**Background**

A switchgear builder supplies 800 mm wide metal-clad cabinets to substations and factories. It needs a withdrawable indoor vacuum circuit breaker that one person can roll in, rack into service and take out again. It is a middle-priced product, 2,000 a year.

**Goals**

- 12 kV, 50 Hz; withstand 42 kV, impulse 75 kV; type tests to IEC 62271-100.
- 630 A, with main-circuit losses up to 75 W; 25 kA for 4 s, 63 kA peak.
- 20,000 operations.
- Ready to close within 15 s from a 220 V DC supply of at most 3 A, and able to be readied by hand.
- Opens by hand, or from two 5 A protection circuits, when the supply is lost.
- Racking is barred while the breaker is closed, not latched to the cabinet, or facing a closed earthing switch.
- Closing is barred between the test and service positions, with the racking crank on, and without control supply.
- Withstands 20 N m on the crank against a barred truck.

**Constraints**

- In the test position at most 750 wide, 750 deep and 720 mm high; at most 160 kg, for the service trolley.
- At least 120 mm of air from bare live metal to earth and to other poles.
- Fixed contacts: pins of 35 mm, three columns 210 mm apart, rows 280 and 555 mm above the rails. In the test position the breaker's contact tips lie 598 mm behind the front face of its latches.
- Racking travel 200 mm. Cabinet side slots take latches of 8 x 18 mm. Wheels measure 652 mm over all.
- The earthing contact is 40 mm wide, 140 mm right of centre, 2 mm below the rail tops.
- The cabinet's earthing switch pushes 12 mm inward at the right rear.
- Existing tools: crank with a 14 mm square, charging handle with a 12 mm hexagon. Control connection: 58-pin plug.
- The breaker lifts the cabinet's shutters and closes the opening round itself against hands.

The designer's answer:

**What the fault current asks of the contacts**

I start with the 63 kA peak, because it tries to blow closed contacts apart. With a contact spot of about 0.9 mm radius on discs of 26 mm radius, the force is 10⁻⁷ × 63,000² × ln(26/0.9), or 1.3 kN. I press each pole with 2,400 N from a stack of twelve disc springs. The gap is 11 mm and the springs compress a further 3.5 mm, so the drive under each pole moves 14.5 mm.

To keep a 25 kA arc from burning one spot, each copper contact cup has six slanted slots. They lead the current round the wall, and its field spreads the arc over copper-chromium discs.

**Air between poles 210 mm apart**

The simplest pole is a bare interrupter on post insulators. Its metal end caps are 93.5 mm across, so neighbours would have 210 − 93.5 = 116.5 mm of air, and the steel wall in front only about 102 mm. Both miss 120 mm. Casting the interrupter solid into epoxy would insulate it, but would trap its heat and make it impossible to replace.

I therefore stand each interrupter in an open epoxy tube, 144 mm across. From an inner web upward, the wall thins from 10 mm to 6.5 mm, because the casting core needs draft. Air rises through the deck and leaves by vents in the dust cap. The web and the skirt below it lengthen the surface path to the earthed deck.

Outside the tubes only the tulip contacts and the ends of their arms stay bare: 142 mm from pole to pole, and about 155 mm from the nearest shutter bracket.

**Carrying 630 A to a pin that may stand off centre**

Twelve copper fingers, squeezed by four garter springs, form each tulip. They float on the arm and swivel onto the pin. The arm's neck is 35 mm outside and 25 mm inside, 471 mm², so it carries 1.3 A/mm². The moving stem is about as large. The brackets are aluminium, to save weight.

The flexible link is 56 × 6 mm of copper foil. A hole of 18 mm for the rod's stud leaves 38 × 6 = 228 mm² there, or 2.8 A/mm². That is the narrowest conductor in the circuit, and I watch it below.

**Where the mechanism goes**

The lower contact row is fixed at 280 mm, so the poles can't be raised to put a mechanism beneath them. Under the lower terminals I have about 200 mm above the truck, while a closing spring measures 238 mm even when discharged. The mechanism goes in front, in a steel box 163 mm deep. One bent sheet, 4 mm thick, forms roof, back, slope, pole deck and skirt. Four partitions of 5 mm carry the shafts, and their bearing seats are bored in line after welding.

**Storing the closing energy**

Three contact springs take about 3 × 2,400 N × 3.5 mm = 25 J, and the opening spring about 20 J. At 0.6 m/s the stroke lasts about 24 ms, so closing needs nearly 1.9 kW. The supply gives 660 W at most. A magnetic actuator would need capacitors, and a generator to charge them by hand. I choose springs.

Two closing springs of 14.6 N/mm stretch from 26.5 to 76.5 mm and store 2 × ½ × 14.6 × (76.5² − 26.5²) = 75 J. The surplus covers friction and moving mass. Heavy spring cranks act as a flywheel through the contact springs' compression.

An 11 rpm gear motor drives the charging shaft through a 15:34 chain, at 29° a second. The shaft latches at 190°, just past dead centre. The large sprocket pushes it by a single step in its hub, so every charge takes the sprocket a full turn. By hand, a 24:1 worm and the same chain need 24 × 34 / 15, or about 54 turns.

A hold latch keeps the breaker closed. I estimate 2.2 kN on its roller, but the force passes only 8 mm from the latch's pivot, and the tail is 67 mm long. The half-shaft therefore holds only 2,200 × 8 / 67 = 260 N, which a button or a small coil can release. The overcurrent releases give 560 turns × 5 A = 2,800 ampere-turns each, straight from the protection circuits.

**Racking, and what must stop it**

Spreading six tulips takes about 1.9 kN. A hand lever working at 250 N would sweep 1.5 m, which the cabinet front doesn't allow. A screw of 10 mm lead needs twenty turns and about 9 N m.

I size the truck for 25 N m on the crank. With friction of 0.15 that becomes 5.3 kN. The front beam is therefore 4 mm S355, and ribs beside the bronze nut spread its thrust over the pan.

The interlocks bar the mechanism itself, not only its signals:

- A sprung plate locks the screw's square until the crank pushes it back 7 mm. That push must also raise a vane. When the breaker is closed, a rod stands 1 mm over the vane and stops it. An unlatched tongue blocks the same plate.
- A blocker under the closing latch drops only into two windows in a bar on the beam, with 1.2 mm of play at each end of travel. Elsewhere the latch can turn by 4° at most, and it needs 5° to let go. The vane also lifts it while the crank is on.
- The earthing switch pushes a bolt into a notch in that bar.
- A magnet's bolt bars closing until the control supply is on.

**Making 2,000 a year**

Sheet parts are laser-cut and bent, since their numbers don't repay large press tools. Fingers (144,000 a year) and pole links (12,000) are stamped. Bearing housings (16,000) are sintered, then bored. Tubes and rods are cast in epoxy round their metal inserts. Fascia, buttons, caps and sleeves are moulded with draft. The worm box is die-cast, and the half-shaft is investment-cast with its arms. The latches, the closing cam and the link pins are case-hardened.

I buy the gear motor, chain, bearings, one-way clutches, solenoids, oil buffer, switches, plug set, flexible links and disc springs.

The partitions are welded into the shell and bored; then the side plates are welded on, and the frame is coated and fitted with bearings. Levers and cranks go in, and the shafts slide through them from the side. Latches, motor and releases follow, and the main springs are hooked on slack and drawn up by nuts. The finished poles are bolted to the deck, and an eccentric sets each pole's contact compression from below. Truck, arms, tulips, wiring and covers come last.

**Check against the brief**

- Voltage withstand, breaking 25 kA and temperature rise at 630 A: to be tested to IEC 62271-100.
- Losses: 3 × 630² × 50 µΩ = 60 W, if each pole reaches 50 µΩ; to be measured.
- 25 kA for 4 s and 63 kA peak: to be tested. The link's 228 mm² neck is the first place to measure, then the earth path. If no heat left the neck, 4 s would take it from 40 °C to about 470 °C, which softens copper. Before release I must thicken the link, or show by a heat-flow sum that the full width cools it enough.
- 20,000 operations: to be tested.
- Readying: met at the motor's rated speed, a full turn of the sprocket at 29° a second = 12.4 s; by hand also met. At 85% voltage it may take 14.6 s, so I must time it under load, and gear the motor faster if it is late.
- Supply: 2.6 A at rated currents with motor and both coils on, but not shown at starting. The coils leave the motor 0.8 A, twice its rated current; its starting current is to be measured, and limited if higher.
- Opening without supply: met by hand; the 5 A releases are to be tested.
- Racking and closing interlocks: met by geometry as drawn; the blocker's margin of 1° is to be checked on the first units.
- 20 N m on the crank: to be tested. I estimate 320 MPa in the beam at 25 N m, against a yield of 355 MPa.
- Size: met, 680 × 670 × 643 mm in the test position, with latches out and conduit included.
- Mass: met, about 138 kg by my sum of the pieces.
- One person: racking takes about 9 N m; rolling in and out is to be tried.
- Air clearance: met where the path is open, with about 124 mm inside the tube of a closed pole, from the link's bolts down to the rod's earthed spring cup, and 142 mm between tulips. Toward the steel box the link is only about 95 mm away, with the tube's wall between; the voltage tests must prove that.
- Contact grid, travel, latches, wheels, earthing contact, tools and plug: met as drawn.
- Shutters and closed opening: drawn, but the fit isn't shown, as the brief sizes neither. I need the buyer's drawings; to be tried in a cabinet.
- Middle price: not costed; parts and labour are still to be priced.

Some weak spots stay open. The cam drives the main shaft through a solid link, so a trip during closing takes effect only once the cam has run through; I must measure that delay and ask the buyer if his protection allows it. The crank has no torque limiter, and by my estimate the beam yields at about 28 N m: either the buyer's crank gets a limiter or the beam a stronger section. The locking plate's wings pass their slots with 0.5 mm a side, and a few in a hundred may need dressing. The long sheet parts have their edges brushed by hand, which adds labour.

design.py (build123d, millimetres) builds the pieces and their assembly, and ends with product, the parts list, where each made piece names the folder of its shop programs. Its other words: bodies: what moves as one, the first standing still; joins: how the copies of a body hold; joints: a tree, each at 0 in the pose drawn; holds_by: the pair that keeps a setting, or hand, or load; stops: copies that meet at the end of a range; loops: pins that close a linkage; couples: gears, screws, belts and cables; followers: pushed along until they touch; rolls: how it runs on the floor; springs: their two ends; order: each copy with the way it comes from, and how far; show: about six seconds of the product at work; along: threaded on before the wire is fixed; yearly: how many are made in a year; spec: the ratings, loads, sizes and flows of such a product; drives: what moves each axis; tools: tool points with their payload; harnesses: wires and cables with their ends, holds and runs, cut to length; fills: oil, gas, sand, potting or vacuum in a vessel, not drawn. Part 1 of 8:

FILE: design.py
"""Withdrawable indoor vacuum circuit breaker, 12 kV, 630 A, 25 kA: open, discharged, in the test position."""
from collections import namedtuple
from math import acos, asin, atan2, cos, degrees, dist, hypot, pi, radians, sin, sqrt, tan

from build123d import *


CUT = Mode.SUBTRACT
PX, NX, PY, NY, PZ, NZ = (1, 0, 0), (-1, 0, 0), (0, 1, 0), (0, -1, 0), (0, 0, 1), (0, 0, -1)
SIDES = (-1, 1)
PITCH = {3: 0.5, 4: 0.7, 5: 0.8, 6: 1, 8: 1.25, 10: 1.5, 12: 1.75}  # ISO metric coarse


def polar(centre, radius, angle):
    return centre[0] + radius * cos(radians(angle)), centre[1] + radius * sin(radians(angle))


def bearing(a, b):
    """Direction from a to b, in degrees."""
    return degrees(atan2(b[1] - a[1], b[0] - a[0]))


def meet(a, arm, b, link, side):
    """The pin where an arm about a meets a link from b."""
    gap = dist(a, b)
    return polar(a, arm, bearing(a, b) + side * degrees(acos((arm**2 + gap**2 - link**2) / (2 * arm * gap))))


def seen_from(origin, point):
    return point[0] - origin[0], point[1] - origin[1]


# ---- Frame. Pairs of numbers are (y, z) unless named otherwise.
FRAME_T, PARTITION_T = 4, 5
SIDE_X, RIM_X = 284, 293
INSIDE_X = SIDE_X - FRAME_T
FRAME_Y, BACK_Y, DECK_Y, REAR_Y = 3, 166, 222, 406
BASE_Z, DECK_Z, KNEE_Z, TOP_Z = 48, 117, 270, 485
FOOT_Z, UNDER_DECK, UNDER_TOP = BASE_Z + FRAME_T, DECK_Z - FRAME_T, TOP_Z - FRAME_T
SHELL = [(FRAME_Y, TOP_Z), (BACK_Y, TOP_Z), (BACK_Y, KNEE_Z), (DECK_Y, DECK_Z), (REAR_Y, DECK_Z), (REAR_Y, BASE_Z)]
SILL_Y, SILL_Z = 7.5, 70
FLOOR_Y = 26
INNER_X, OUTER_X = 50, 180  # partitions' inward faces
INNER_FACE, OUTER_FACE = INNER_X + PARTITION_T, OUTER_X + PARTITION_T
LIFTING_HOLE, ACCESS_HOLE, SIDE_PLUG_D = (139, 450), (83, 311), 48
PIVOT_HOLE_D, DECK_HOLE = 16, (287, 240)  # x, y
SHAFT_PLUG_D, PAN_HOLE_D = 30, 20
CABLE_HOLE, LOW_CABLE_HOLE, GROMMET_D, EARTH_STUD, SADDLE_H, TIE_MOUNT_H = (28, 463), (24, 202), 20, (22, 370), 14, 5
JIG_HOLES = [(120, 110), (125, 255), (75, 455)]  # hold the partitions in line for welding
SADDLES = {-1: [(49, 443), (47, 266)], 1: [(34, 386), (151, 388)]}
SPARE_HOLES = {-1: [(44, 253), (42, 205)], 1: [(31, 451), (42, 432), (42, 422), (145, 278), (155, 278), (196, 131), (206, 131)]}  # the rear pairs keep a web to the edge
TRUCK_BOLT_X, TRUCK_BOLT_YS = 268, (85, 292)
FOOT_W = 2 * (RIM_X - TRUCK_BOLT_X)
DECK_BAR_YS, DECK_BAR_T = (226, 272), 8
UNDER_BAR = UNDER_DECK - DECK_BAR_T
SPRING_GUARD, SPRING_GUARD_Z, GUARD_POSTS = (20, 61, 160, 194), 383, [(150, -35), (150, 35)]  # depth, front, rear and height

# ---- Covers
COVER_T, COVER_X, COVER_Z = 1.5, 290, 52
COVER_LIP = 9  # the shortest flange that the brake's die holds
COVER_SCREW_X, COVER_SCREW_Z, TOP_SCREW_X, TOP_SCREW_Y = 277, 62, 250, 13
FASCIA_X, FASCIA_EDGE, FASCIA_CROWN, FASCIA_WALL = 184, 10, 21, 2.5
FASCIA_TOP, FASCIA_BOTTOM = (481, 485), (118, 92)  # z at the corners, z in the middle
FASCIA_SCREWS = [(x, z) for x in (-168, 168) for z in (135, 300, 462)]
FLAG_Z, CHARGE_FLAG_X, COUNTER_Z = 408, 105, 350
WINDOWS = [(0, FLAG_Z, 55, 35, 22), (CHARGE_FLAG_X, FLAG_Z, 55, 35, 22), (0, COUNTER_Z, 39, 20, 10)]  # x, z, outer and inner width, height
WINDOW_DEPTH, PANE_T = 6, 1
BUTTON_X, BUTTON_Z, BUTTON_Y, BUTTON_D, BUTTON_TRAVEL = 70, 272, -18, 30, 10
WELL_FLOOR, WELL_END, WELL_CORNER, BUTTON_CHAMFER, PUSH_ROD_D = 8, 18, FASCIA_WALL / 2, 1, 6
HAND_X, HAND_Z = 158, 207
SHIELD_X, SHIELD_Y, SHIELD_Z, SHIELD_T = 319, 68, 635, 2
SHIELD_SCREWS = [(x, 85) for x in (-240, 0, 240)]  # x, y
STRIP_SCREW_X, STRIP_SCREW_ZS, GUARD_X = 302, (502, 620), 257
STRIP_LUG_Z, STRIP_LUG_T, STRIP_LUG_THREAD, CLINCH_D = 105, 12, 10, 8.7
BRACKET_X, BRACKET_Z, BRACKET_H, BRACKET_T = 294, 116, 82, 3
BRACKET_BOLT_YS, BRACKET_BOLT_DROP = (296, 368), 16

# ---- Control plug
ELBOW_X, ELBOW_Y, ELBOW_RISE, ELBOW_REACH, ELBOW_THREAD = -120, 44, 22, 37, 32  # gland M32 x 1.5
CONDUIT_D, CONDUIT_ROOT, CONDUIT_BORE, CONDUIT_PITCH = 34, 29.5, 27, 9
CONDUIT_WAY = [(-205, 44, 507), (-250, 39, 506), (-286, 16, 505), (-286, -22, 505), (-253, -38, 515), (-213, -26, 529), (-153, -3, 550), (-97, 16, 564)]
PLUG = Pos(85, 35, 528) * Rot(0, -5, 0) * Rot(11, 0, 0)
PLUG_L, PLUG_W, PLUG_H, PLUG_SKIRT, PLUG_NECK, PLUG_NECK_Z, PLUG_PEG = 192, 52, 75, 28, -119, 56, (-2, 39)
PLUG_INSERT_Z, PLUG_SWING = PLUG_SKIRT + 9, 60

# ---- Truck
TRUCK_T, RAIL_Z, PAN_X, PAN_REAR = 3, 4, 300, 410
PAN_FLOOR = RAIL_Z + TRUCK_T
BEAM_X, BEAM_Y, BEAM_Z, BEAM_H = 323, 30, 26.5, 41  # its ends pass 2 above the rails
BEAM_T = 4  # stays elastic under the 5.3 kN that the crank gives against a barred truck
WHEEL_YS, WHEEL_Z, TREAD_D, WHEEL_W, AXLE_D = (53, 381), 22, 36, 25, 16
WHEEL_AXLE = (-23, (12, 0), (AXLE_D - 0.06, WHEEL_W - 3.8), (23, WHEEL_W - 0.5))  # tip, then diameter and end of thread, journal and head
AXLE_KEY, AXLE_SOCKET = 5, 5  # hexagon socket in the tip, which holds the axle while its nut is turned
RACK_TRAVEL, LEAD, SCREW_D, SCREW_ROOT, SQUARE = 200, 10, 20, 15, 14
NUT_Y, NUT_L, NUT_W, NUT_H, NUT_SCREW_X, NUT_PLAY = BEAM_Y + FRAME_T, 30, 64, 30, 22, 0.5
THRUST_W, THRUST_MIDDLE, THRUST_END, THRUST_COLLAR, WHEEL_BORE = 76, 54, 21, (26, 6), 18
THRUST_PLATE_T = 2
THRUST_Y, SCREW_END = BEAM_T + THRUST_PLATE_T, NUT_Y + NUT_L + RACK_TRAVEL
SQUARE_SLACK = 30  # degrees either way within which the socket plate takes the screw's square
THREAD_START, SCREW_PHASE, NUT_GROOVE, NUT_THREAD, END_THREAD = NUT_Y + 4.5, NUT_Y - 1.5, LEAD / 2 + 0.3, 18, 16
NUT_PHASE = SCREW_PHASE - NUT_Y - LEAD / 2
BLUNT_W, BLUNT_FLATS = 6, (THREAD_START, SCREW_END)  # flats, level with one side of the square, that take the feather edges off the screw's thread
BLUNT_D, BLUNT_DEPTH = 12, 2.5  # pockets that take the feather edges off the nut's thread
BLUNT_STARTS = [(*polar((0, 0), 5.5, 360 * (NUT_PHASE + s * NUT_GROOVE / 2 - z) / LEAD + s * 20), z) for s, z in zip(SIDES, (0, NUT_L))]
SOCKET_Y, SOCKET_STUD_X, SOCKET_TRAVEL, CHANNEL_SCREW_X = -19, 31, 7, 59
COLLAR_NOTCH, FLANGE_HOLE = (28, 4), (78, -16)  # width and depth; x, y
WING_ROOT_X, WING_XS, WING_Z, WING_T, PRONG_W = 12, (38.5, 47.5), -6.5, 3, 5  # the wings' slots lie below the beam's axis
SOCKET_SLEEVE_D, REAR_WALL_Z, REAR_WALL_GAP = 8, 38, 2
SCREW_TIP, SCREW_NECK, SCREW_CENTRE = -30, SOCKET_Y + SOCKET_TRAVEL - 1, 4
TONGUE_Y, TONGUE_T, TONGUE_H, TONGUE_SHOULDER, TANG_PLATE_X = 18, 8, 18, 178, 120
TANG_Z, TANG_H, TANG_END = -4.25, 6.5, WING_XS[0] + PRONG_W + 2  # the tang passes under the bars
HANDLE_X, HANDLE_SPAN, HANDLE_D, HANDLE_TRAVEL = 232.5, 88, 10, 17
HANDLE_KNEE, HANDLE_BEND, HANDLE_THREAD = (-8, 0), 15, 10
HANDLE_WAY = [(s * HANDLE_SPAN / 2, *point) for s in SIDES for point in ((TONGUE_Y, 0), HANDLE_KNEE, polar(HANDLE_KNEE, 25, 145))[::-s]]
LOCK_X, LOCK_D, LOCK_L, LOCK_FACE, LOCK_TRAVEL = 222, 10, 10, TONGUE_Y - 0.5, 4  # plunger that locks a tongue
BAR_X, BAR_Z, BAR_W, BAR_T, BAR_GUIDE_Y, BAR_NOTCH, BLOCKER_Y = 73.5, 31, 25, 8, 92, 8, 66
BAR_PLAY, BAR_ROOM = 0.3, 0.8  # to each side of a bar: one window leads the beam, the others leave room for the welds' scatter
INTERLOCK_X, INTERLOCK_Z, INTERLOCK_END = 88.5, BEAM_Z, 398  # the right bar
VANE_X, VANE_T, VANE_H, VANE_TOP, VANE_YS, VANE_PIN_YS = 73.5, 4, 19, INTERLOCK_Z + BAR_T + 1, (10.5, 335), (45, 325)
VANE_FOOT_T, VANE_FOOT_W, VANE_FOOT_H = 5, 9, 24
VANE_SLANT, VANE_PIN_Z, VANE_SLOT_X = 45, INTERLOCK_Z + BAR_T / 2, VANE_X - 5.5
VANE_TRAVEL = SOCKET_TRAVEL / cos(radians(VANE_SLANT))
REAR_WALL_Y, NUT_RIB_X, NUT_RIB_T, KEEPER_X, KEEPER_T, RIB_END_Z = PAN_REAR - 2 * FRAME_T, 37.5, 5, INTERLOCK_X + BAR_W / 2 + 1, 8, 19
EARTH_SLIDE_Y, EARTH_SLIDE_W, EARTH_TRAVEL = 337, 24, 12
EARTH_EAR, EARTH_BOLT = (228, 316), (INTERLOCK_X + BAR_W / 2 - BAR_NOTCH + EARTH_TRAVEL, INTERLOCK_END - RACK_TRAVEL - 14)  # x, y; the bar still covers the bolt in service
EARTH_BOLT_W, EARTH_BOLT_FOOT, EARTH_CRANK_XS = 12, (142, 164), (186, 216)
EARTH_STUDS, EARTH_SLOT = [(177, EARTH_BOLT[1]), (245, EARTH_SLIDE_Y)], 31  # x, y; the slots let the tongue come back inside the pan
EARTH_BAR_X, EARTH_BAR_YS, EARTH_BAR_Z, EARTH_BAR_W, EARTH_BAR_T, EARTH_BAR_FOOT, EARTH_BAR_RAMP = 140, (40, 396), 2, 40, 6, 30, 10
EARTH_BAR_STUD_YS = (EARTH_BAR_YS[0] + EARTH_BAR_FOOT / 2, EARTH_BAR_YS[1] - EARTH_BAR_FOOT / 2)
PAN_SCREWS, PAN_SPARE_HOLES = [(111, 24), (290, 24)], [(124, WHEEL_Z), (156, WHEEL_Z)]  # in the right wall, in the left wall

# ---- Poles
POLE_XS, POLE_Y = (-210, 0, 210), 315
ARM_ZS = (RAIL_Z + 280, RAIL_Z + 280 + 275)
TUBE_R, TUBE_TOP, FOOT_H, CAP_R, CAP_Z, CAP_T, CAP_SKIRT, NUB_Z = 72, 613, 45, 75, 625, 2, 603, 605
TUBE_BACK, SHED_ZS = (54, TUBE_R + 4), (172, 194, 216)
TUBE_BORE, TUBE_FLAT, FOOT_PITCH = 62, 54, 112
WEB_Z, WEB_T, SKIRT_R, SKIRT_T, SKIRT_Z, TUBE_MOUTH = 246, 8, 43, 7, 185, 65.5  # creepage skirt inside the tube, and the bore's radius at the top
BOSS_D, BOSS_END, SLEEVE_L, ARM_L = 76, 117, 125, 148
SEAT_D, SEAT_SCREW_X, SEAT_COUNTERBORE, SEAT_FLOOR, SEAT_THREAD, FOOT_THREAD = 56, 17, 16.5, 23, 26, 19
ARM_D, ARM_BORE, ARM_FLOOR, SLEEVE_STEP, SLEEVE_WALL = 38, 25, 20, 100, 3  # bore and floor
ARM_COLLAR_R, ARM_COLLAR_W, HEEL_CONE = 21, 5, 3  # an arm's two collars, and the length of the cone behind the fingers' heels
ARM_WASHER, SEAT_WASHER = (24, 13, 3), (16, 8.4, 2)  # wide enough not to sink into the copper
PIN_D, FINGERS, FINGER_T, FINGER_L, TULIP_START = 35, 12, 6, 53, 131  # tulip 35, for the 630 A fixed contact
GARTERS, GARTER_D, GARTER_SEAT, RINGS, RING_T = (7, 11.5, 42, 46.5), 4, 30, (20, 32), 1.5
GARTER_WIRE, GARTER_FREE = 0.9, 50  # and the ring's mean diameter when free; two rings press each end of a finger with 50 N or more
POST_D, POST_TENON, POST_SPOTS = 5, 2.5, [polar((0, 0), 26, 180 / FINGERS + a) for a in (0, 120, 240)]
GAP, WIPE = 11, 3.5
BRACKET_W, LEG_T = 56, 18
ENVELOPE_Z, ENVELOPE_L, ENVELOPE_R, END_CAP_H, END_CAP_T = 360, 150, 49, 12, 1
ENVELOPE_WALL, LEDGE_W = 5.5, 5
FIXED_FACE, DISC_T, CUP_H, CONTACT_R, SHIELD_LEDGE = 455, 4, 20, 26, 438
STEM_D, STEM_Z, HEAD_Z, BELLOWS_DS, BELLOWS_L, CLAMP_H = 25, 296, 535, (44, 32), 55, 22
BELLOWS_Z = ENVELOPE_Z - END_CAP_H + END_CAP_T
GUIDE_D, GUIDE_FLANGE, CUP_SPIGOT, CUP_SLOTS, CUP_SLANT, SLIT_W = 30, 2.5, 16, 6, 25, 1.5
CUP_WALL, CUP_SLOT_FLOOR, SUPPORT_D, SUPPORT_H, VENT_D, VENT_Z = 7, (12, 0, CUP_H - 5.5), 25, CUP_H - 6, 2.5, -8
DISC_SLIT_ROOT, DISC_SLIT_ANGLE = 14, 30  # each slit lies over the mouth of a slot in the cup
INSERT_D, INSERT_L, INSERT_COLLAR = 16, 21, (20, 6)
KEYWAY, KEYWAY_END, CLAMP_SIZE, CLAMP_SCREW_Y, CLAMP_SLIT = (5, 2.5), ENVELOPE_Z + 14, (40, -27, 29), 20.5, 2
CLAMP_BOLTS = [(s * 12.5, -19) for s in SIDES]  # x, y; they hold the flexible link
LEG_Z, RING_PLATE_Z, RING_PLATE_T, TOP_PLATE_T = 262, ENVELOPE_Z - END_CAP_H - GUIDE_FLANGE, 10, 15
LINK_T, LINK_SCREW, LINK_THREAD = 6, (10, 44), 14
COLLAR_Z, STACK_Z, STACK_L, PLUNGER_D, FORK_Z = 30, 35, 26, 32, (-11, 16)  # above the rod's pin
ROD_ZS, STUD_ZS, STUD_SHOULDER, STUD_THREAD, RING_THREAD, RING_L, RING_HOLES = (120, 240), (200, 316), 234, 45, (42, 1.5), 8, (2.5, 18.2, 3)

# ---- Mechanism
MAIN, PIVOT = (157, 170), (247, 81)
CAM, ROCKER, LATCH, TRIP, CLOSE, MOTOR, FLAG_PIVOT, AUX = (95, 400), (148, 349), (123, 228), (55, 228), (55, 316), (45, 172), (150, 428), (135, 285)
SHAFT_D, LATCH_SHAFT_D, BUSH_D, LINK_PIN_D, AXLE_PIN_D, AXLE_HUB_D = 25, 16, 22, 10, 12, 18
SHAFT_JOURNAL, SHIM = SHAFT_D - 0.02, 1  # shims are picked to suit the weldment, and drawn at their mean thickness
ECCENTRIC, ECCENTRIC_D, ECCENTRIC_JOURNAL, ECCENTRIC_HEX = 1, 16, 15.92, (22, 6)  # a lever's pivot bush, which sets its pole's wipe by 1.7 either way
PIVOT_BOLT = (PIVOT[0] + ECCENTRIC, PIVOT[1])
QUENCH_PLAY = 0.06  # more width for a slot that is hardened after milling
Anchor = namedtuple("Anchor", "d length neck width tip")
ANCHOR_D = 4
ANCHOR_PIN, SHORT_ANCHOR = Anchor(8, 25, 5, 2, 5), Anchor(ANCHOR_D, 16, 2.4, 1.4, 3.5)  # DIN 1469
CRANK_T, PLATE_T, PLAY, HUB_R, EYE_R, CRANK_PIN_D = 16, 5, 0.5, 22, 12, 16
LINK_X = CRANK_T / 2 + PLAY + PLATE_T / 2
SHORT_GRIP, GRIP, LONG_GRIP, ROLLER_GRIP, AXLE_GRIP, PIN_PLAY = 22, 27.5, 38.5, 56, 2 * INNER_FACE + SHIM + PLAY, 0.04
CRANK_R, CRANK_ANGLE, POLE_LINK, LEVER_ARM, STROKE = 35, 218, 64, 90, 42
CRANK_PIN = polar(MAIN, CRANK_R, CRANK_ANGLE)
LEVER_PIN = meet(PIVOT, LEVER_ARM, CRANK_PIN, POLE_LINK, 1)
LEVER_ANGLE = bearing(LEVER_PIN, PIVOT)
ROD_PIN = (POLE_Y, PIVOT[1] + (POLE_Y - PIVOT[0]) * tan(radians(LEVER_ANGLE)))
ARM_R, ARM_ANGLE = 45, 180 - STROKE / 2
ARM_PIN, ARM_DROP = polar(MAIN, ARM_R, ARM_ANGLE), 2 * ARM_R * sin(radians(STROKE / 2))
OPENING_ARM_X, BUFFER_X, ROLLER_ARM_X = -104, 84.5, 34
DRIVE_ARM_XS = (OPENING_ARM_X, BUFFER_X, ROLLER_ARM_X)
CAM_BASE, ROLLER_R, RISE_FROM, RISE_TO, CHARGED = 20, 15, 195, 310, 190
CAM_RISES = [(255, 10), (RISE_TO, STROKE - 10)]  # end and lift of two harmonic rises: quick through the gap, slow through the wipe
FOLLOWER = (CAM[0], CAM[1] - CAM_BASE - ROLLER_R)
HOUSING_FACES = (-OUTER_FACE, -INNER_FACE, INNER_FACE, OUTER_FACE)
HOUSING_D, SPIGOT_D, HOUSING_PCD, HOUSING_FLANGE, BEARING_D, BEARING_W = 74, 54, 64, 5, 47, 12
BACKSTOP, BACKSTOP_PILOT, SPACER_D, END_PLAY = (32, SHAFT_D + 0.03, 20), 3, 32, 0.2  # roller clutch HF2520
HOUSING_SCREWS = [polar(shaft, HOUSING_PCD / 2, a) for shaft in (MAIN, CAM) for a in (60, 180, 300)]
SHAFT_SEATS = [(SPIGOT_D, MAIN), (SPIGOT_D, CAM), (BUSH_D, TRIP), (BUSH_D, CLOSE)]  # bored in line through the welded partitions, before the side plates go on
HOLD_LATCH_X, HOLD_SWING, LATCH_T, CLOSE_LATCH_T, LATCH_ROLLER_R, LATCH_ROLLER_W, RELEASE = 20, 14, 10, 8, 10, 12, 13.1
TAIL_RELIEF, OVERTRAVEL, HOLD_HOME, LATCH_OVERLAP = 0.6, 0.7, 14.6, 5  # the tail's end short of the half shaft's axis, then angles
DRUM_R, DRUM_W, NOTCH_W, NOTCH_CORNER, BITE, TAIL_CORNER = 14, 26, 16, 2, 2, 0.3  # the half shaft's notched drum, and how far it laps the latch's tail
HOLD_TAIL = dist(LATCH, TRIP) - TAIL_RELIEF
LET_GO = bearing(TRIP, meet(TRIP, DRUM_R, LATCH, HOLD_TAIL, -1)) + 90  # lean of the notch's floor as its edge leaves the tail
NOTCH_ANGLE = LET_GO + degrees(BITE / DRUM_R)
TRIPPED = NOTCH_ANGLE - degrees(acos(HOLD_TAIL / dist(LATCH, TRIP)))
BITE_ARM, BITE_ARM_T, BITE_SCREW, BITE_TIP, TRIP_GAP = 19, 7, (4, 16), 6, 1  # the screw that sets the bite, and the room that button and coil leave it
HUB_BUSH, HUB_BORE = (14, AXLE_PIN_D, 12), 12.5
FLAG_CAM_X, CLOSE_LATCH_X, WHEEL_X, DOG_X, CHAIN_X, SPRING_CRANK_X, CLOSING_SPRING_X = 72, 82, 98.5, 112, 126.5, 205, 237  # the head of the dog's pin passes between latch and wheel
BLOCKER_X = 83.5  # plane of the blocker and the pawl, which bar the closing latch
WHEEL_ROLLER = polar(CAM, CAM[0] - CLOSE[0], 180 - CHARGED)
DOG_R, DOG_ANGLE, DOG_POST, LUG_REACH, LUG_T = 38, 46 - CHARGED, (16, 27), 62, 8
DOG_ROLLER, DOG_ROLLER_X, NEEDLE_BUSH = (16, 11), DOG_X - 6, (14, LINK_PIN_D, 10)  # cam follower KR16, needle bush HK1010
RATCHET_FLOOR, RATCHET_LAG, RATCHET_CORNER = 17, 54, 1.6  # the step in the large sprocket's hub
DOG_PIN = polar(CAM, DOG_R, DOG_ANGLE)
DOG_SPRING_FOOT = (0, DOG_POST[0] + LINK_PIN_D / 2, DOG_POST[1])
CHAIN_PITCH, CHAIN_ROLLER, TOOTH_W, SMALL_TEETH, LARGE_TEETH = 9.525, 6.35, 5.2, 15, 34  # 06B
CHAIN_W, CHAIN_PLATE, CHAIN_PIN = 5.72, (8.2, 1.2), (3.28, 12.5)
LARGE_HUB, SPROCKET_BORE, SMALL_HUB, MOTOR_SHAFT_D, KEY, TOOTH_TIP = (-19.5, 13.5), 28, (30, 13.5), 16, (5, 10.3), 3
THROW, CLOSING_ANCHOR, OPENING_ANCHOR, OPENING_SPRING_X, POST_GROOVE = 25, (95, 157), (141, 399), -84, 10
SHEAVE_D, SHEAVE_GROOVE, SHEAVE_BUSH, HOOK_W = 26, 20, (14, AXLE_PIN_D, 12), 7
HANGER_D, HANGER_R, HANGER_PLAIN, HANGER_SEAT, HANGER_SHELF_T = 8, 12, 16, 22, 8  # U-bolts that tension the springs; lengths count from the crown
HANGER_L, OPENING_HANGER_L = 96, 72  # the nuts let a closing spring down slack from where the backstop catches it after a closing
SPRING_PIN = (CAM[0], CAM[1] - THROW)
FLY_R, FLY_GAP = 60, 35  # wings of a spring crank, and half the angle between them
RETURN_SPAN, PADDLE_ANCHOR, PADDLE_STOP, PADDLE_FACE, PADDLE_SPRING_X = 38, 22, 32, 6, INNER_FACE + 6
PADDLE_T, PADDLE_FLAT, PADDLE_SCREW_XS, TANG_W = 3, (90, 170), (100, 160), 3
TRIP_POST, TRIP_STOP = (TRIP[0] - RETURN_SPAN + PADDLE_ANCHOR * sin(radians(TRIPPED)), TRIP[1] + PADDLE_ANCHOR), (TRIP[0] + BITE_TIP + ANCHOR_D / 2, TRIP[1] - BITE_ARM)
CLOSE_POST, CLOSE_STOP = (CLOSE[0] - RETURN_SPAN - 3.8, CLOSE[1] - PADDLE_ANCHOR), (CLOSE[0] - PADDLE_FACE - ANCHOR_D / 2, CLOSE[1] - PADDLE_STOP)
PADDLE_PINS = [TRIP_POST, TRIP_STOP, CLOSE_POST, CLOSE_STOP]  # spring anchor and stop of each shaft that a button turns
TRIP_ARM_W, TRIP_LUG = 8, (31, 3)  # a lug's reach, and its underside below the axis
LATCH_ANCHOR, LATCH_POST, TOE_OFFSET = (85, LATCH[1]), (85, 163), 8
COIL_X, COIL_ARM, TRIP_COIL_ARM, COIL_Y, COIL_SCREW_YS, COIL_STROKE = OUTER_X - 18, 36, 32, 72, (80, 110), 8
COIL_SEATS = [(0, TRIP[1] - TRIP_COIL_ARM), (PADDLE_T - 2 * PADDLE_FACE, CLOSE[1] + COIL_ARM)]
MAGNET_X, MAGNET_SIZE, MAGNET_STROKE, BOLT_D, BOLT_REACH, BOLT_CATCH, BOLT_HEAD, PADDLE_LUG = 150, (26, 20, 32), 6, 8, 9, 4, (14, 2), 24  # locking magnet
MAGNET_Y, MAGNET_Z = CLOSE[0] - PADDLE_FACE + PADDLE_T + PLAY + BOLT_D / 2, CLOSE[1] - PADDLE_LUG + BOLT_CATCH - BOLT_REACH - MAGNET_SIZE[2]
MAGNET_BACK, MAGNET_BRACKET_T, MAGNET_SCREWS, MAGNET_FEET = MAGNET_SIZE[1] / 2, 3, [(-9, 9), (9, 23)], [(81, 240), (81, 277)]
MICRO_SIZE, MICRO_END, MICRO_HOLES, MICRO_REACH, MICRO_PRESS = (28, 10, 16), -5, [(-2, -13.2), (20.2, -2.9)], 2.5, 1.5  # microswitch V3, from the foot of its button
MICRO_Z = MICRO_PRESS - MICRO_REACH - MAGNET_STROKE - BOLT_HEAD[1]
GEARBOX_X, GEARBOX_TOP, MOTOR_CAN, MOTOR_SPIGOT_D, CLUTCH = OUTER_FACE + 28, 206, (45, 105), 30, (26, 20, 26)
WORM_MODULE, WORM_TEETH, WORM_D, WORM_L, WHEEL_FACE, BACKLASH, PRESSURE_ANGLE = 2, 24, 21.8, 24, 14, 0.2, 20
WORM_ANGLE, WORM_CENTRES = degrees(asin(WORM_MODULE / WORM_D)), HAND_Z - MOTOR[1]
WORM_LEAD = pi * WORM_MODULE / cos(radians(WORM_ANGLE))
HAND_TIP, HAND_HEX, HAND_HEX_L = -9 - MOTOR[0], 12, 14
WORM_JOURNAL, WORM_BUSH_D, WORM_THREAD, WORM_BEARING, WHEEL_JOURNAL = 14, 18, (32, 1.5), (38, 3, 10), 34
BOX_FRONT, BOX_SEAT, BOX_REAR, BOX_BOSS, BOX_FLOOR, BOX_FOOT = -31, 19, 28, -17, -9, OUTER_X - HAND_X  # three along the worm, three along the wheel
BOX_SCREWS, SPANNER_HOLES = [polar((0, 0), 37.5, a) for a in (225, 315, 10)], (3, 11, 4)
MOTOR_SCREWS = [(MOTOR[0] + y, MOTOR[1] + z) for y, z in BOX_SCREWS]
RELEASE_XS, RELEASE_Y, YOKE_Z, YOKE_T, YOKE_YS, RELEASE_STROKE, RELEASE_GAP = (-141, -94), 29, 176, 4, (17, 12, 60, 82), 7, 1.2
BOBBIN, BOBBIN_WALL, CORE_D, CORE_L, CORE_THREAD, RELEASE_ROD_D, RELEASE_TABS, TAB_BOSS, TAB_PIN = 46, 1.5, 20, 18, (10, 12), 4.5, [(-8, -17), (8, -17)], 4, 1.6
YOKE_SCREWS = [(MOTOR_SCREWS[1][0], MOTOR_SCREWS[1][1] + z) for z in (0, 16)]
STUD_L, STUD_JOURNAL, STUD_D = 16, 5.5, 6
EARTH_BOLT_Z, FLAG_HUB_L, FLAG_SPIGOT_D = PAN_FLOOR + STUD_L + PLATE_T, 20, 9
LOCK_Y, LOCK_GUIDE_Z, LOCK_GUIDE_T, LOCK_FOOT = 115, 72, 5, 24
BLOCKER_STUD_ZS, BLOCKER_LIFT, BLOCKER_GAP, LATCH_TAIL = (72, 195), 6.5, 0.7, (27, 6)  # bars closing between the positions, and while the crank is on
BLOCKER_W, BLOCKER_CHAMFER, BLOCKER_PLAY = 18, 1.2, 1.2  # its square toe, and that toe's room either way in the bar's windows
LONG_STUD_L = BLOCKER_X - STUD_JOURNAL / 2 - INNER_FACE
PAWL, PAWL_ARM, PAWL_ANGLE, PAWL_NOSE, PAWL_TAIL, PAWL_SWING = (104, 335), 22, 230, 4, (13, 3), 32  # bars closing while closed
PAWL_STOPS = [polar(polar(PAWL, PAWL_TAIL[0], angle), PAWL_TAIL[1] + ANCHOR_D / 2, angle + side) for angle, side in ((0, 90), (-PAWL_SWING, -90))]  # its tail swings between two pins
PAWL_STUD_L = BLOCKER_X - VANE_X - (STUD_JOURNAL + PLATE_T) / 2
BUFFER_Z, BUFFER_SHELF_Z, BUFFER_SHELF_T, BUFFER_STROKE, BUFFER_THREAD = 204, 242, 10, 10, (25, 1.5)
COUNTER_SHELF_Z, COUNTER_SCREWS, COUNTER_PLUNGER = 339, [(-14, 18), (14, 18)], (-19.25, 18)
FLAG_SCREWS, FLAG_X = [(95, 312), (95, 335)], 20
FLAG_CAM_RS, FLAG_DROP = (16, 25), CHARGED - 3
LIMIT_SWITCH, BLOCKER_SWITCH, SWITCH_T, SWITCH_HOLES, SWITCH_REACH, SWITCH_STROKE = (120, 451), (58, 123), 25, [(-6, 15), (22, 15)], 8, 4
LIMIT_SCREWS = [(switch[0] + y, switch[1] + z) for switch in (LIMIT_SWITCH, BLOCKER_SWITCH) for y, z in SWITCH_HOLES]
BLOCKER_PINS = [(BLOCKER_Y, VANE_TOP + 0.1 + ANCHOR_D / 2),  # one rides on the vane, the other works the switch
                (BLOCKER_SWITCH[0], BLOCKER_SWITCH[1] - SWITCH_REACH + SWITCH_STROKE - BLOCKER_LIFT - PLAY - ANCHOR_D / 2)]
BAR_END, BAR_NOSE, SWITCH_PAD_T, SWITCH_PRESS = LOCK_Y + RACK_TRAVEL + 25, 10, 10, 3
FLAG_BACK = LIMIT_SWITCH[1] - SWITCH_REACH + SWITCH_PRESS
FLAG_STOP = (60, FLAG_BACK + 1.5 + ANCHOR_D / 2)
AUX_SCREWS, AUX_LEVER_X = [polar(AUX, 15, a) for a in (90, 270)], -109.5
TRAY_Y, TRAY_H, TRUNK_X, TRUNK_R, TRUNK_TIE_ZS = 48, 120, -160, 11, (405, 320)
BOARD_X, BOARD_Z, BOARD_T, BOARD_SIZE, BOARD_CORNER, BOARD_HOLES, STANDOFF_L = -104, 360, 1.6, (84, 110), 2, (74, 100), 10
TRAY_SCREWS, PAN_TIES, PAN_MOUNT, BLOCKER_MOUNT, ROOF_MOUNT_XS = [(25, 350), (25, 410)], [(-140, y) for y in (85, 175, 265)], (-195, 52), (20, 165), (-215, 0, 80, 140, 225)
WALL_MOUNTS = [(-INSIDE_X, 48, 345), (-INSIDE_X, 48, 105), (-OUTER_X, 28, 250), (OUTER_X, 28, 390), (INSIDE_X, 34, 300), (OUTER_X, 20, 296)]  # x, y, z

# ---- Terminals of the bought units, each in its unit's own (x, z)
AUX_WAFERS, AUX_FACE = [-OUTER_X + 9.5 + 11 * k for k in range(5)], -22
AUX_TERMINALS = {f"{k}{tag}": (x, z) for k, x in enumerate(AUX_WAFERS, 1) for tag, z in zip((1, 2, 4, 3), (15, 5, -5, -15))}
SWITCH_FACE, SWITCH_TERMINALS = -12, {f"{k}{tag}": (3.5 + 6 * i, z) for k, z in ((1, 6), (2, 16)) for i, tag in enumerate((1, 2, 3, 4))}
COIL_TABS, MOTOR_TABS, MOTOR_CAN_D = [(13, -6), (13, 6)], [(OUTER_FACE + x, GEARBOX_TOP + 4) for x in (8, 20)], 55
MAGNET_TABS, MICRO_TABS = [(-6, 4), (6, 4)], [(4.5, -9), (14.5, -9)]

# ---- Coil springs
Spring = namedtuple("Spring", "wire outside fitted free coils")
MAIN_WIRE = 6
HANGER_HOOK, SHEAVE_HOOK, POST_HOOK = ((d + MAIN_WIRE) / 2 for d in (HANGER_D, SHEAVE_GROOVE, POST_GROOVE))
CLOSING_SPRING = Spring(MAIN_WIRE, 40, dist(SPRING_PIN, CLOSING_ANCHOR) + HANGER_HOOK + SHEAVE_HOOK, 211.5, 23)
OPENING_SPRING = Spring(MAIN_WIRE, 40, dist(ARM_PIN, OPENING_ANCHOR) + HANGER_HOOK + POST_HOOK, 206, 22)
RETURN_SPRING = Spring(0.8, 8, RETURN_SPAN + SHORT_ANCHOR.neck + 0.8, 28.5, 17)
TRIP_SPRING = Spring(1, 8, RETURN_SPAN + SHORT_ANCHOR.neck + 1, 31, 15)
LATCH_SPRING = Spring(1.8, 14, dist(LATCH_ANCHOR, LATCH_POST) + ANCHOR_PIN.neck + 1.8, 48, 14)
BUTTON_SPRING = Spring(1, 14, WELL_FLOOR - BUTTON_Y - FASCIA_WALL, 32, 6)
TONGUE_SPRING = Spring(1.2, 13, TONGUE_SHOULDER - TANG_PLATE_X - TRUCK_T, 70, 16)
SOCKET_SPRING = Spring(0.8, 10, -SOCKET_Y - 2 * TRUCK_T, 16.5, 3)
DOG_SPRING = Spring(0.6, 6, 22, 27, 11)
LOCK_SPRING = Spring(0.6, 6, LOCK_FACE - 2 - BEAM_T, 19, 9)


# ======== Sketch and feature helpers
def outline(points):
    """A face through the corners (u, v), or (u, v, radius) where a corner is rounded."""
    marks = []
    for before, corner, after in zip(points[-1:] + points[:-1], points, points[1:] + points[:1]):
        here = Vector(corner[:2])
        if len(corner) < 3 or not corner[2]:
            marks.append([here])
            continue
        a, b = (Vector(before[:2]) - here).normalized(), (Vector(after[:2]) - here).normalized()
        half = acos(a.dot(b)) / 2
        run = corner[2] / tan(half)
        marks.append([here + a * run, here + (a + b).normalized() * corner[2] * (1 / sin(half) - 1), here + b * run])
    if sum(p[0] * q[1] - q[0] * p[1] for p, q in zip(points, points[1:] + points[:1])) < 0:
        marks = [m[::-1] for m in marks[::-1]]
    edges = []
    for mark, following in zip(marks, marks[1:] + marks[:1]):
        if len(mark) == 3:
            edges.append(Edge.make_three_point_arc(*mark))
        if (following[0] - mark[-1]).length > 1e-6:
            edges.append(Edge.make_line(mark[-1], following[0]))
    return Face(Wire(edges))


def shape(points, mode=Mode.ADD):
    add(outline(list(points)), mode=mode)


def corners(u0, u1, v0, v1, r=0):
    return [(u0, v0, r), (u1, v0, r), (u1, v1, r), (u0, v1, r)]


def discs(d, *centres, mode=Mode.ADD):
    with Locations(*centres):
        Circle(d / 2, mode=mode)


def holes(d, *centres):
    discs(d, *centres, mode=CUT)


def blade(a, ra, b, rb, mode=Mode.ADD):
    """Two round ends joined by their tangents."""
    way, spread = bearing(a, b), degrees(acos((ra - rb) / dist(a, b)))
    p, q, r, s = polar(a, ra, way + spread), polar(a, ra, way - spread), polar(b, rb, way - spread), polar(b, rb, way + spread)
    add(Face(Wire([Edge.make_three_point_arc(p, polar(a, -ra, way), q), Edge.make_line(q, r),
                   Edge.make_three_point_arc(r, polar(b, rb, way), s), Edge.make_line(s, p)])), mode=mode)


def slot(width, a, b):
    blade(a, width / 2, b, width / 2, CUT)


def cutter_radius(face, r=4.1):
    """Rounds the inside corners of a sketch, as the end mill leaves them."""
    rim = face.sketch_local.face().outer_wire().order_edges()
    sense = 1 if sum((edge @ k).cross(edge @ (k + 0.5)).Z for edge in rim for k in (0, 0.5)) > 0 else -1
    inside = [a @ 1 for a, b in zip(rim, [*rim[1:], rim[0]]) if sense * (a % 1).cross(b % 0).Z < -0.01]
    fillet([v for v in face.vertices() if any((Vector(v) - spot).length < 0.001 for spot in inside)], r)


def tie_bridge(*centres):
    """Two slots, with a bridge between them for a cable tie."""
    with Locations(*centres):
        with GridLocations(10, 0, 2, 1):
            SlotOverall(8, 4, rotation=90)


def faces_of_sheet(line, t, r):
    """Both faces of a bent sheet that lies to the right of the line, with inner bend radius r."""
    ways = [bearing(a, b) for a, b in zip(line, line[1:])]
    near, far = [], []
    for point, come, go in zip(line, ways[:1] + ways, ways + ways[-1:]):
        bend = (go - come + 180) % 360 - 180
        near.append((*point, bend and (r if bend > 0 else r + t)))
        far.append((*polar(point, t / cos(radians(bend / 2)), come + bend / 2 - 90), bend and (r + t if bend > 0 else r)))
    return near, far


def folded(line, t, r=None):
    """Section of a bent sheet; the inner bend radius is one thickness unless given."""
    near, far = faces_of_sheet(line, t, r or t)
    return near + far[::-1]


def curled(line, t, r, curl):
    """Section of a drawn cup whose rim is rolled inward through half a turn, with that inner radius."""
    faces, way = faces_of_sheet(line, t, r), 1 if line[-1][1] > line[-2][1] else -1
    centre, z = min(face[-1][0] for face in faces) - curl, line[-1][1]
    for face in faces:
        radius = face[-1][0] - centre
        face[-1:] = [*[(centre - s * radius, z + way * radius, radius) for s in SIDES], (centre - radius, z - way * t)]
    return faces[0] + faces[1][::-1]


def prism(axis, start, end, points, mode=Mode.ADD):
    """An outline extruded along an axis; it is given in (y, z), (x, z) or (x, y)."""
    plane, way = {"x": (Plane.YZ, PX), "y": (Plane.XZ, PY), "z": (Plane.XY, PZ)}[axis]
    extrude(Pos(Vector(way) * start) * (plane * outline(list(points))), end - start, dir=way, mode=mode)


def block(x0, x1, y0, y1, z0, z1, mode=Mode.ADD):
    prism("z", z0, z1, corners(x0, x1, y0, y1), mode)


def on(point, way):
    """A place whose z axis points the given way; its x axis points forward if that way is sideways, else to the right."""
    return Location(Plane(point, x_dir=NY if way[0] else PX, z_dir=way))


def turned(points, place=Location(), mode=Mode.ADD):
    """An outline in (radius, z), revolved."""
    add(place * Solid.revolve(Plane.XZ * outline(list(points)), 360, Axis.Z), mode=mode)


def stepped(start, *steps, bore=0, edge=0.5):
    """Outline of a shaft from z = start through steps (diameter, to z), chamfered at both ends."""
    points, z = [], start
    for d, end in steps:
        points, z = points + [(d / 2, z), (d / 2, end)], end
    (first, _), (last, _) = points[0], points[-1]
    if edge:
        points = [(first - edge, start), (first, start + edge), *points[1:-1], (last, z - edge), (last - edge, z)]
    return [(bore / 2, start), *points, (bore / 2, z)]


def rod(d, point, way, length, mode=Mode.ADD):
    add(Solid.make_cylinder(d / 2, length, Plane(on(point, way))), mode=mode)


def drill(d, point, way, depth):
    rod(d, point, way, depth, CUT)


def tapped(d, point, way, depth):
    """A blind thread, with its tap drill three pitches deeper."""
    core, floor = (d - PITCH[d]) / 2, depth + 3 * PITCH[d]
    turned([(0, 0), (d / 2, 0), (d / 2, depth), (core, depth), (core, floor), (0, floor + 0.6 * core)], on(point, way), CUT)


def radial(angle):
    return (0, *polar((0, 0), 1, angle))


def cross_hole(d, angle, x=0, reach=40):
    drill(d, (x, *polar((0, 0), -reach, angle)), radial(angle), 2 * reach)


def helical_groove(section, lead, first, turns, lefthand=False):
    """Cuts a thread about z, with a groove given in (radius, z)."""
    path = Edge.make_helix(lead, lead, section[1][0], lefthand=lefthand)
    groove = Solid.sweep(Plane.XZ * outline(section), Wire([path]), is_frenet=True)
    for k in range(turns):
        add(Pos(0, 0, first + k * lead) * groove, mode=CUT, clean=False)


def hexagon(flats):
    return [polar((0, 0), flats / sqrt(3), a) for a in range(0, 360, 60)]


def tube(outside, bore, length):
    with BuildPart() as p:
        turned(corners(bore / 2, outside / 2, 0, length))
    return p.part


def turned_piece(points):
    with BuildPart() as p:
        turned(points)
    return p.part


def coil(spring):
    """The room that the coils fill; a spring that pulls has an eye at each end."""
    wire, outside, fitted = spring[:3]
    eye = outside - wire if spring.free < fitted else 0
    with BuildPart() as p:
        turned(corners(outside / 2 - wire, outside / 2, eye, fitted - eye))
        if eye:
            for centre, way in ((eye / 2, PZ), (fitted - eye / 2, NZ)):
                add(Solid.make_torus(eye / 2, wire / 2, Plane(on((0, 0, centre), PY))))
                rod(0.9 * wire, (eye / 2, 0, centre), way, eye / 2 + wire)
            rod(outside + 1, (0, 0, 0), PZ, fitted, Mode.INTERSECT)
    return p.part


# ======== Standard parts
def cap_screw(d, length):
    head, key = {3: (5.5, 2.5), 4: (7, 3), 5: (8.5, 4), 6: (10, 5), 8: (13, 6), 10: (16, 8), 12: (18, 10)}[d]
    with BuildPart() as p:
        turned(stepped(-length, (d, 0), (head, d), edge=d / 10))
        prism("z", 0.45 * d, d, hexagon(key), CUT)
    return p.part


def dome_screw(d, length, head, height, key=0):
    """Button head with a hexagon socket, or pan head with a cross recess."""
    with BuildPart() as p:
        turned([(0, -length), (d / 2, -length), (d / 2, 0), (head / 2, 0), (head / 2, height, 0.7 * height), (0, height)])
        if key:
            prism("z", 0.4 * height, height, hexagon(key), CUT)
        else:
            for long, wide in ((d / 2, d / 9), (d / 9, d / 2)):
                block(-long, long, -wide, wide, 0.4 * height, height, CUT)
    return p.part


def set_screw(d, length):
    with BuildPart() as p:
        turned(stepped(-length, (d, 0), edge=PITCH[d]))
        prism("z", -0.6 * d, 0, hexagon(d / 2), CUT)
    return p.part


def hex_head(flats, height):
    prism("z", 0, height, hexagon(flats))
    r, lip = flats / 2, flats / 10
    turned([(0, 0), (r - 0.1, 0), (r + lip, lip * 0.6), (r + lip, height - lip * 0.6), (r - 0.1, height), (0, height)], mode=Mode.INTERSECT)


def hex_bolt(d, length):
    with BuildPart() as p:
        hex_head(*{8: (13, 5.3), 10: (16, 6.4), 12: (18, 7.5)}[d])
        rod(d, (0, 0, 0), NZ, length)
    return p.part


def hex_nut(d, flats, height):
    with BuildPart() as p:
        hex_head(flats, height)
        drill(d, (0, 0, 0), PZ, height)
    return p.part


def lock_nut(d, flats, height, collar):
    with BuildPart() as p:
        hex_head(flats, height)
        turned([(0, height), (0.47 * flats, height), (0.4 * flats, collar), (0, collar)])
        drill(d, (0, 0, 0), PZ, collar)
    return p.part


def e_clip(groove, outside, t):
    with BuildPart() as p:
        with BuildSketch():
            Circle(outside / 2)
            holes(groove, (0, 0))
            shape(corners(-outside, 0, -0.425 * groove, 0.425 * groove), CUT)
        extrude(amount=t)
    return p.part

def dowel(d, length):
    return turned_piece(stepped(0, (d, length), edge=0.4))


def anchor_pin(pin):
    """Grooved pin with a neck for a spring's eye, which lies at the origin."""
    return turned_piece(stepped(pin.tip - pin.length, (pin.d, -pin.width / 2), (pin.neck, pin.width / 2), (pin.d, pin.tip), edge=0.4))


def flanged_bush(bore, outside, flange):
    return turned_piece(stepped(-8, (outside, 0), (flange, 2), bore=bore + 0.02))


def spring_pin(d, length):
    return turned_piece(stepped(-length / 2, (d, length / 2), bore=0.6 * d, edge=0.4))


# ======== Frame
def make_frame_shell():
    """Roof, back wall, slope, pole deck and rear skirt in one sheet."""
    with BuildPart() as p:
        prism("x", -RIM_X, RIM_X, folded(SHELL, FRAME_T))
        with BuildSketch(Plane.XY.offset(UNDER_TOP)):
            discs(ELBOW_THREAD + 0.5, (ELBOW_X, ELBOW_Y))
            discs(CLINCH_D, *SHIELD_SCREWS)
            discs(4, *[(s * TOP_SCREW_X, TOP_SCREW_Y) for s in SIDES])
        extrude(amount=FRAME_T, mode=CUT)
        with BuildSketch(Plane.XY.offset(UNDER_DECK)):
            discs(4.5, *[(s * DECK_HOLE[0], DECK_HOLE[1]) for s in SIDES])
            with Locations(*[(x, POLE_Y) for x in POLE_XS]):
                Circle(40)
                with GridLocations(FOOT_PITCH, FOOT_PITCH, 2, 2):
                    Circle(5.5)
        extrude(amount=FRAME_T, mode=CUT)
    return p.part


def side_plate(side):
    with BuildPart() as p:
        with BuildSketch(Plane.YZ):
            lining = faces_of_sheet(SHELL, FRAME_T, FRAME_T)[1]
            shape([*lining[:-1], (REAR_Y - FRAME_T, FOOT_Z), (SILL_Y, FOOT_Z), (SILL_Y, SILL_Z), (FRAME_Y, SILL_Z)])
            holes(35, LIFTING_HOLE, ACCESS_HOLE)
            holes(SIDE_PLUG_D, MAIN)
            holes(PIVOT_HOLE_D, PIVOT)
            holes(SHAFT_PLUG_D, CAM)  # the charging shaft goes in here
            holes(5.5, *SADDLES[side])
            holes(9, *[(y, BRACKET_Z - BRACKET_BOLT_DROP) for y in BRACKET_BOLT_YS])
            holes(4.5, *SPARE_HOLES[side])
        extrude(amount=FRAME_T / 2, both=True)
    return p.part


def make_left_side_plate():
    return side_plate(-1)


def make_right_side_plate():
    return side_plate(1)


def partition_outline():
    lining = faces_of_sheet(SHELL, FRAME_T, FRAME_T)[1]
    shape([(SILL_Y, UNDER_TOP), *lining[1:4], (DECK_BAR_YS[0], UNDER_DECK), (DECK_BAR_YS[0], UNDER_BAR), (DECK_Y + 13, UNDER_BAR), (DECK_Y + 13, FOOT_Z, 10), (SILL_Y, FOOT_Z)])
    holes(GROMMET_D, CABLE_HOLE)
    holes(6, *JIG_HOLES)
    for d, shaft in SHAFT_SEATS:
        holes(d, shaft)
    holes(5, *HOUSING_SCREWS)
    for shaft in (TRIP, CLOSE):  # the shaft enters by the slot, its bushes close the keyhole
        slot(LATCH_SHAFT_D + 1, (0, shaft[1]), shaft)


def make_inner_partition():
    with BuildPart() as p:
        with BuildSketch(Plane.YZ):
            partition_outline()
            holes(ANCHOR_D, *PADDLE_PINS, FLAG_STOP)
            holes(GROMMET_D, LOW_CABLE_HOLE)
            holes(ANCHOR_PIN.d, LATCH_POST)
            holes(6.6, *YOKE_SCREWS)
            holes(4, *LIMIT_SCREWS, *TRAY_SCREWS)
            holes(5, FLAG_PIVOT)
            holes(AXLE_PIN_D, ROCKER, LATCH)
            holes(44, (-8, BUTTON_Z))
        extrude(amount=PARTITION_T / 2, both=True)
    return p.part


def make_outer_partition():
    with BuildPart() as p:
        with BuildSketch(Plane.YZ):
            partition_outline()
            slot(58, (0, MOTOR_CAN[1]), MOTOR_CAN)
            holes(MOTOR_SPIGOT_D, MOTOR)
            holes(6.6, *MOTOR_SCREWS, YOKE_SCREWS[1])
            holes(4.5, *AUX_SCREWS, *[(y + shift, z) for y in COIL_SCREW_YS for shift, z in COIL_SEATS])
            holes(4, *TRAY_SCREWS, *MAGNET_FEET)
        extrude(amount=PARTITION_T / 2, both=True)
    return p.part


def make_foot_bar():
    with BuildPart() as p:
        with BuildSketch():
            shape(corners(-FOOT_W / 2, FOOT_W / 2, SILL_Y, REAR_Y - FRAME_T))
            holes(11, *[(0, y) for y in TRUCK_BOLT_YS])
            holes(28, *[(0, POLE_Y + s * FOOT_PITCH / 2) for s in SIDES])  # for a socket wrench
        extrude(amount=FRAME_T)
    return p.part


def make_floor_bar():  # closes the slot that the front beam uncovers on the way to service
    with BuildPart() as p:
        block(FOOT_W - RIM_X, RIM_X - FOOT_W, SILL_Y, FLOOR_Y, 0, FRAME_T)
    return p.part


def make_sill():
    with BuildPart() as p:
        with BuildSketch(Plane.XZ.offset(-SILL_Y)):
            shape(corners(-RIM_X, RIM_X, BASE_Z, SILL_Z))
            holes(6, *[(s * COVER_SCREW_X, COVER_SCREW_Z) for s in SIDES])
        extrude(amount=SILL_Y - COVER_T)
    return p.part


def make_deck_bar():  # carries the lever lugs' pull to the poles' front bolts
    with BuildPart() as p:
        with BuildSketch():
            shape(corners(-INSIDE_X, INSIDE_X, *DECK_BAR_YS))
            holes(11, *[(x + s * FOOT_PITCH / 2, POLE_Y - FOOT_PITCH / 2) for x in POLE_XS for s in SIDES])
        extrude(amount=DECK_BAR_T)
    return p.part


def make_lever_lug():
    drop = UNDER_BAR - PIVOT[1]
    with BuildPart() as p:
        with BuildSketch(Plane.YZ):
            shape([(-18, drop), (18, drop), (18, -15, 15), (-18, -15, 15)])
            holes(LINK_PIN_D, (0, 0))
        extrude(amount=PLATE_T / 2, both=True)
    return p.part


def make_dog_lug():  # its roller lifts the dog when the springs are charged
    top, r = UNDER_TOP - CAM[1], 8
    with BuildPart() as p:
        with BuildSketch(Plane.YZ):
            shape([(-r, top), (r, top), (r, LUG_REACH - r, r), (-r, LUG_REACH - r, r)])
            holes(STUD_D, (0, LUG_REACH))
        extrude(amount=LUG_T / 2, both=True)
    return p.part


def make_buffer_shelf():
    with BuildPart() as p:
        with BuildSketch():
            shape([(INNER_FACE - BUFFER_X, -22), (22, -22, 10), (22, 22, 10), (INNER_FACE - BUFFER_X, 45)])
            holes(BUFFER_THREAD[0], (0, 0))
        extrude(amount=BUFFER_SHELF_T)
    return p.part


def make_lock_guide():  # leads the lock rod's foot onto the vane
    edge = VANE_X + 9
    with BuildPart() as p:
        with BuildSketch():
            shape([(INNER_FACE, -20), (edge, -20, 6), (edge, 20, 6), (INNER_FACE, 20)])
            with Locations((VANE_X, 0)):
                Rectangle(PLATE_T + 1, LOCK_FOOT + 0.6, mode=CUT)
        extrude(amount=LOCK_GUIDE_T)
    return p.part


def make_strip_lug():  # holds the foot of a side strip
    edge = STRIP_SCREW_X + 9
    with BuildPart() as p:
        with BuildSketch():
            shape([(SIDE_X, 14), (RIM_X, 0), (edge, 0, 2), (edge, 12, 4), (SIDE_X, 38)])
        extrude(amount=STRIP_LUG_T / 2, both=True)
        tapped(6, (STRIP_SCREW_X, 0, 0), PY, STRIP_LUG_THREAD)
    return p.part


def make_counter_shelf():
    with BuildPart() as p:
        with BuildSketch():
            shape(corners(-INNER_X, INNER_X, SILL_Y, 28))
            holes(4.5, *COUNTER_SCREWS)
        extrude(amount=-FRAME_T)
    return p.part


def hanger_shelf(left, right, rear):
    """The origin lies between the hanger's legs."""
    with BuildPart() as p:
        with BuildSketch():
            shape(corners(left, right, -11, rear))
            holes(HANGER_D + 0.5, *[(s * HANGER_R, 0) for s in SIDES])
        extrude(amount=HANGER_SHELF_T / 2, both=True)
    return p.part


def make_closing_anchor():
    return hanger_shelf(OUTER_FACE - CLOSING_SPRING_X, INSIDE_X - CLOSING_SPRING_X, 13)


def make_opening_anchor():
    return hanger_shelf(-2 * HANGER_R, -INNER_FACE - OPENING_SPRING_X, BACK_Y - FRAME_T - OPENING_ANCHOR[0])


def stud(length):
    clip = length + STUD_JOURNAL
    return turned_piece(stepped(0, (12, length), (STUD_D, clip), (4, clip + 0.75), (STUD_D, clip + 3)))


def make_guide_stud():
    return stud(STUD_L)


def make_long_stud():
    return stud(LONG_STUD_L)


def make_bracket_boss():
    return turned_piece(stepped(0, (16, BRACKET_X - SIDE_X), bore=8))


def blanking_plug(hole, t=FRAME_T):
    r = hole / 2
    return turned_piece([(0, 1), (r + 2, 1, 0.8), (r + 2, 0), (r, 0), (r, -t), (r + 0.4, -t - 0.4), (r - 0.5, -t - 3), (r - 1.5, -t - 3), (r - 1.7, -0.5), (0, -0.5)])


def make_pivot_plug():  # squeezed into its hole from inside
    return turned_piece(stepped(0.5 - FRAME_T, (PIVOT_HOLE_D + 0.6, 0), (PIVOT_HOLE_D + 4, 2)))


def make_spring_guard():  # keeps fingers and lifting hooks in the side holes from crank and spring
    (depth, front, rear, height), t = SPRING_GUARD, COVER_T
    with BuildPart() as p:
        prism("y", front + 2 * t, rear, folded([(0, -height / 2), (-depth, -height / 2), (-depth, height / 2), (0, height / 2)], t))
        prism("z", 2 * t - height / 2, height / 2 - 2 * t, folded([(0, front), (-depth, front), (-depth, rear)], t))
        for post in GUARD_POSTS:
            drill(5.5, (-depth, *post), PX, t)
    return p.part


def make_guard_post():  # tapped M5
    return turned_piece(stepped(0, (12, SPRING_GUARD[0] - COVER_T), bore=5))
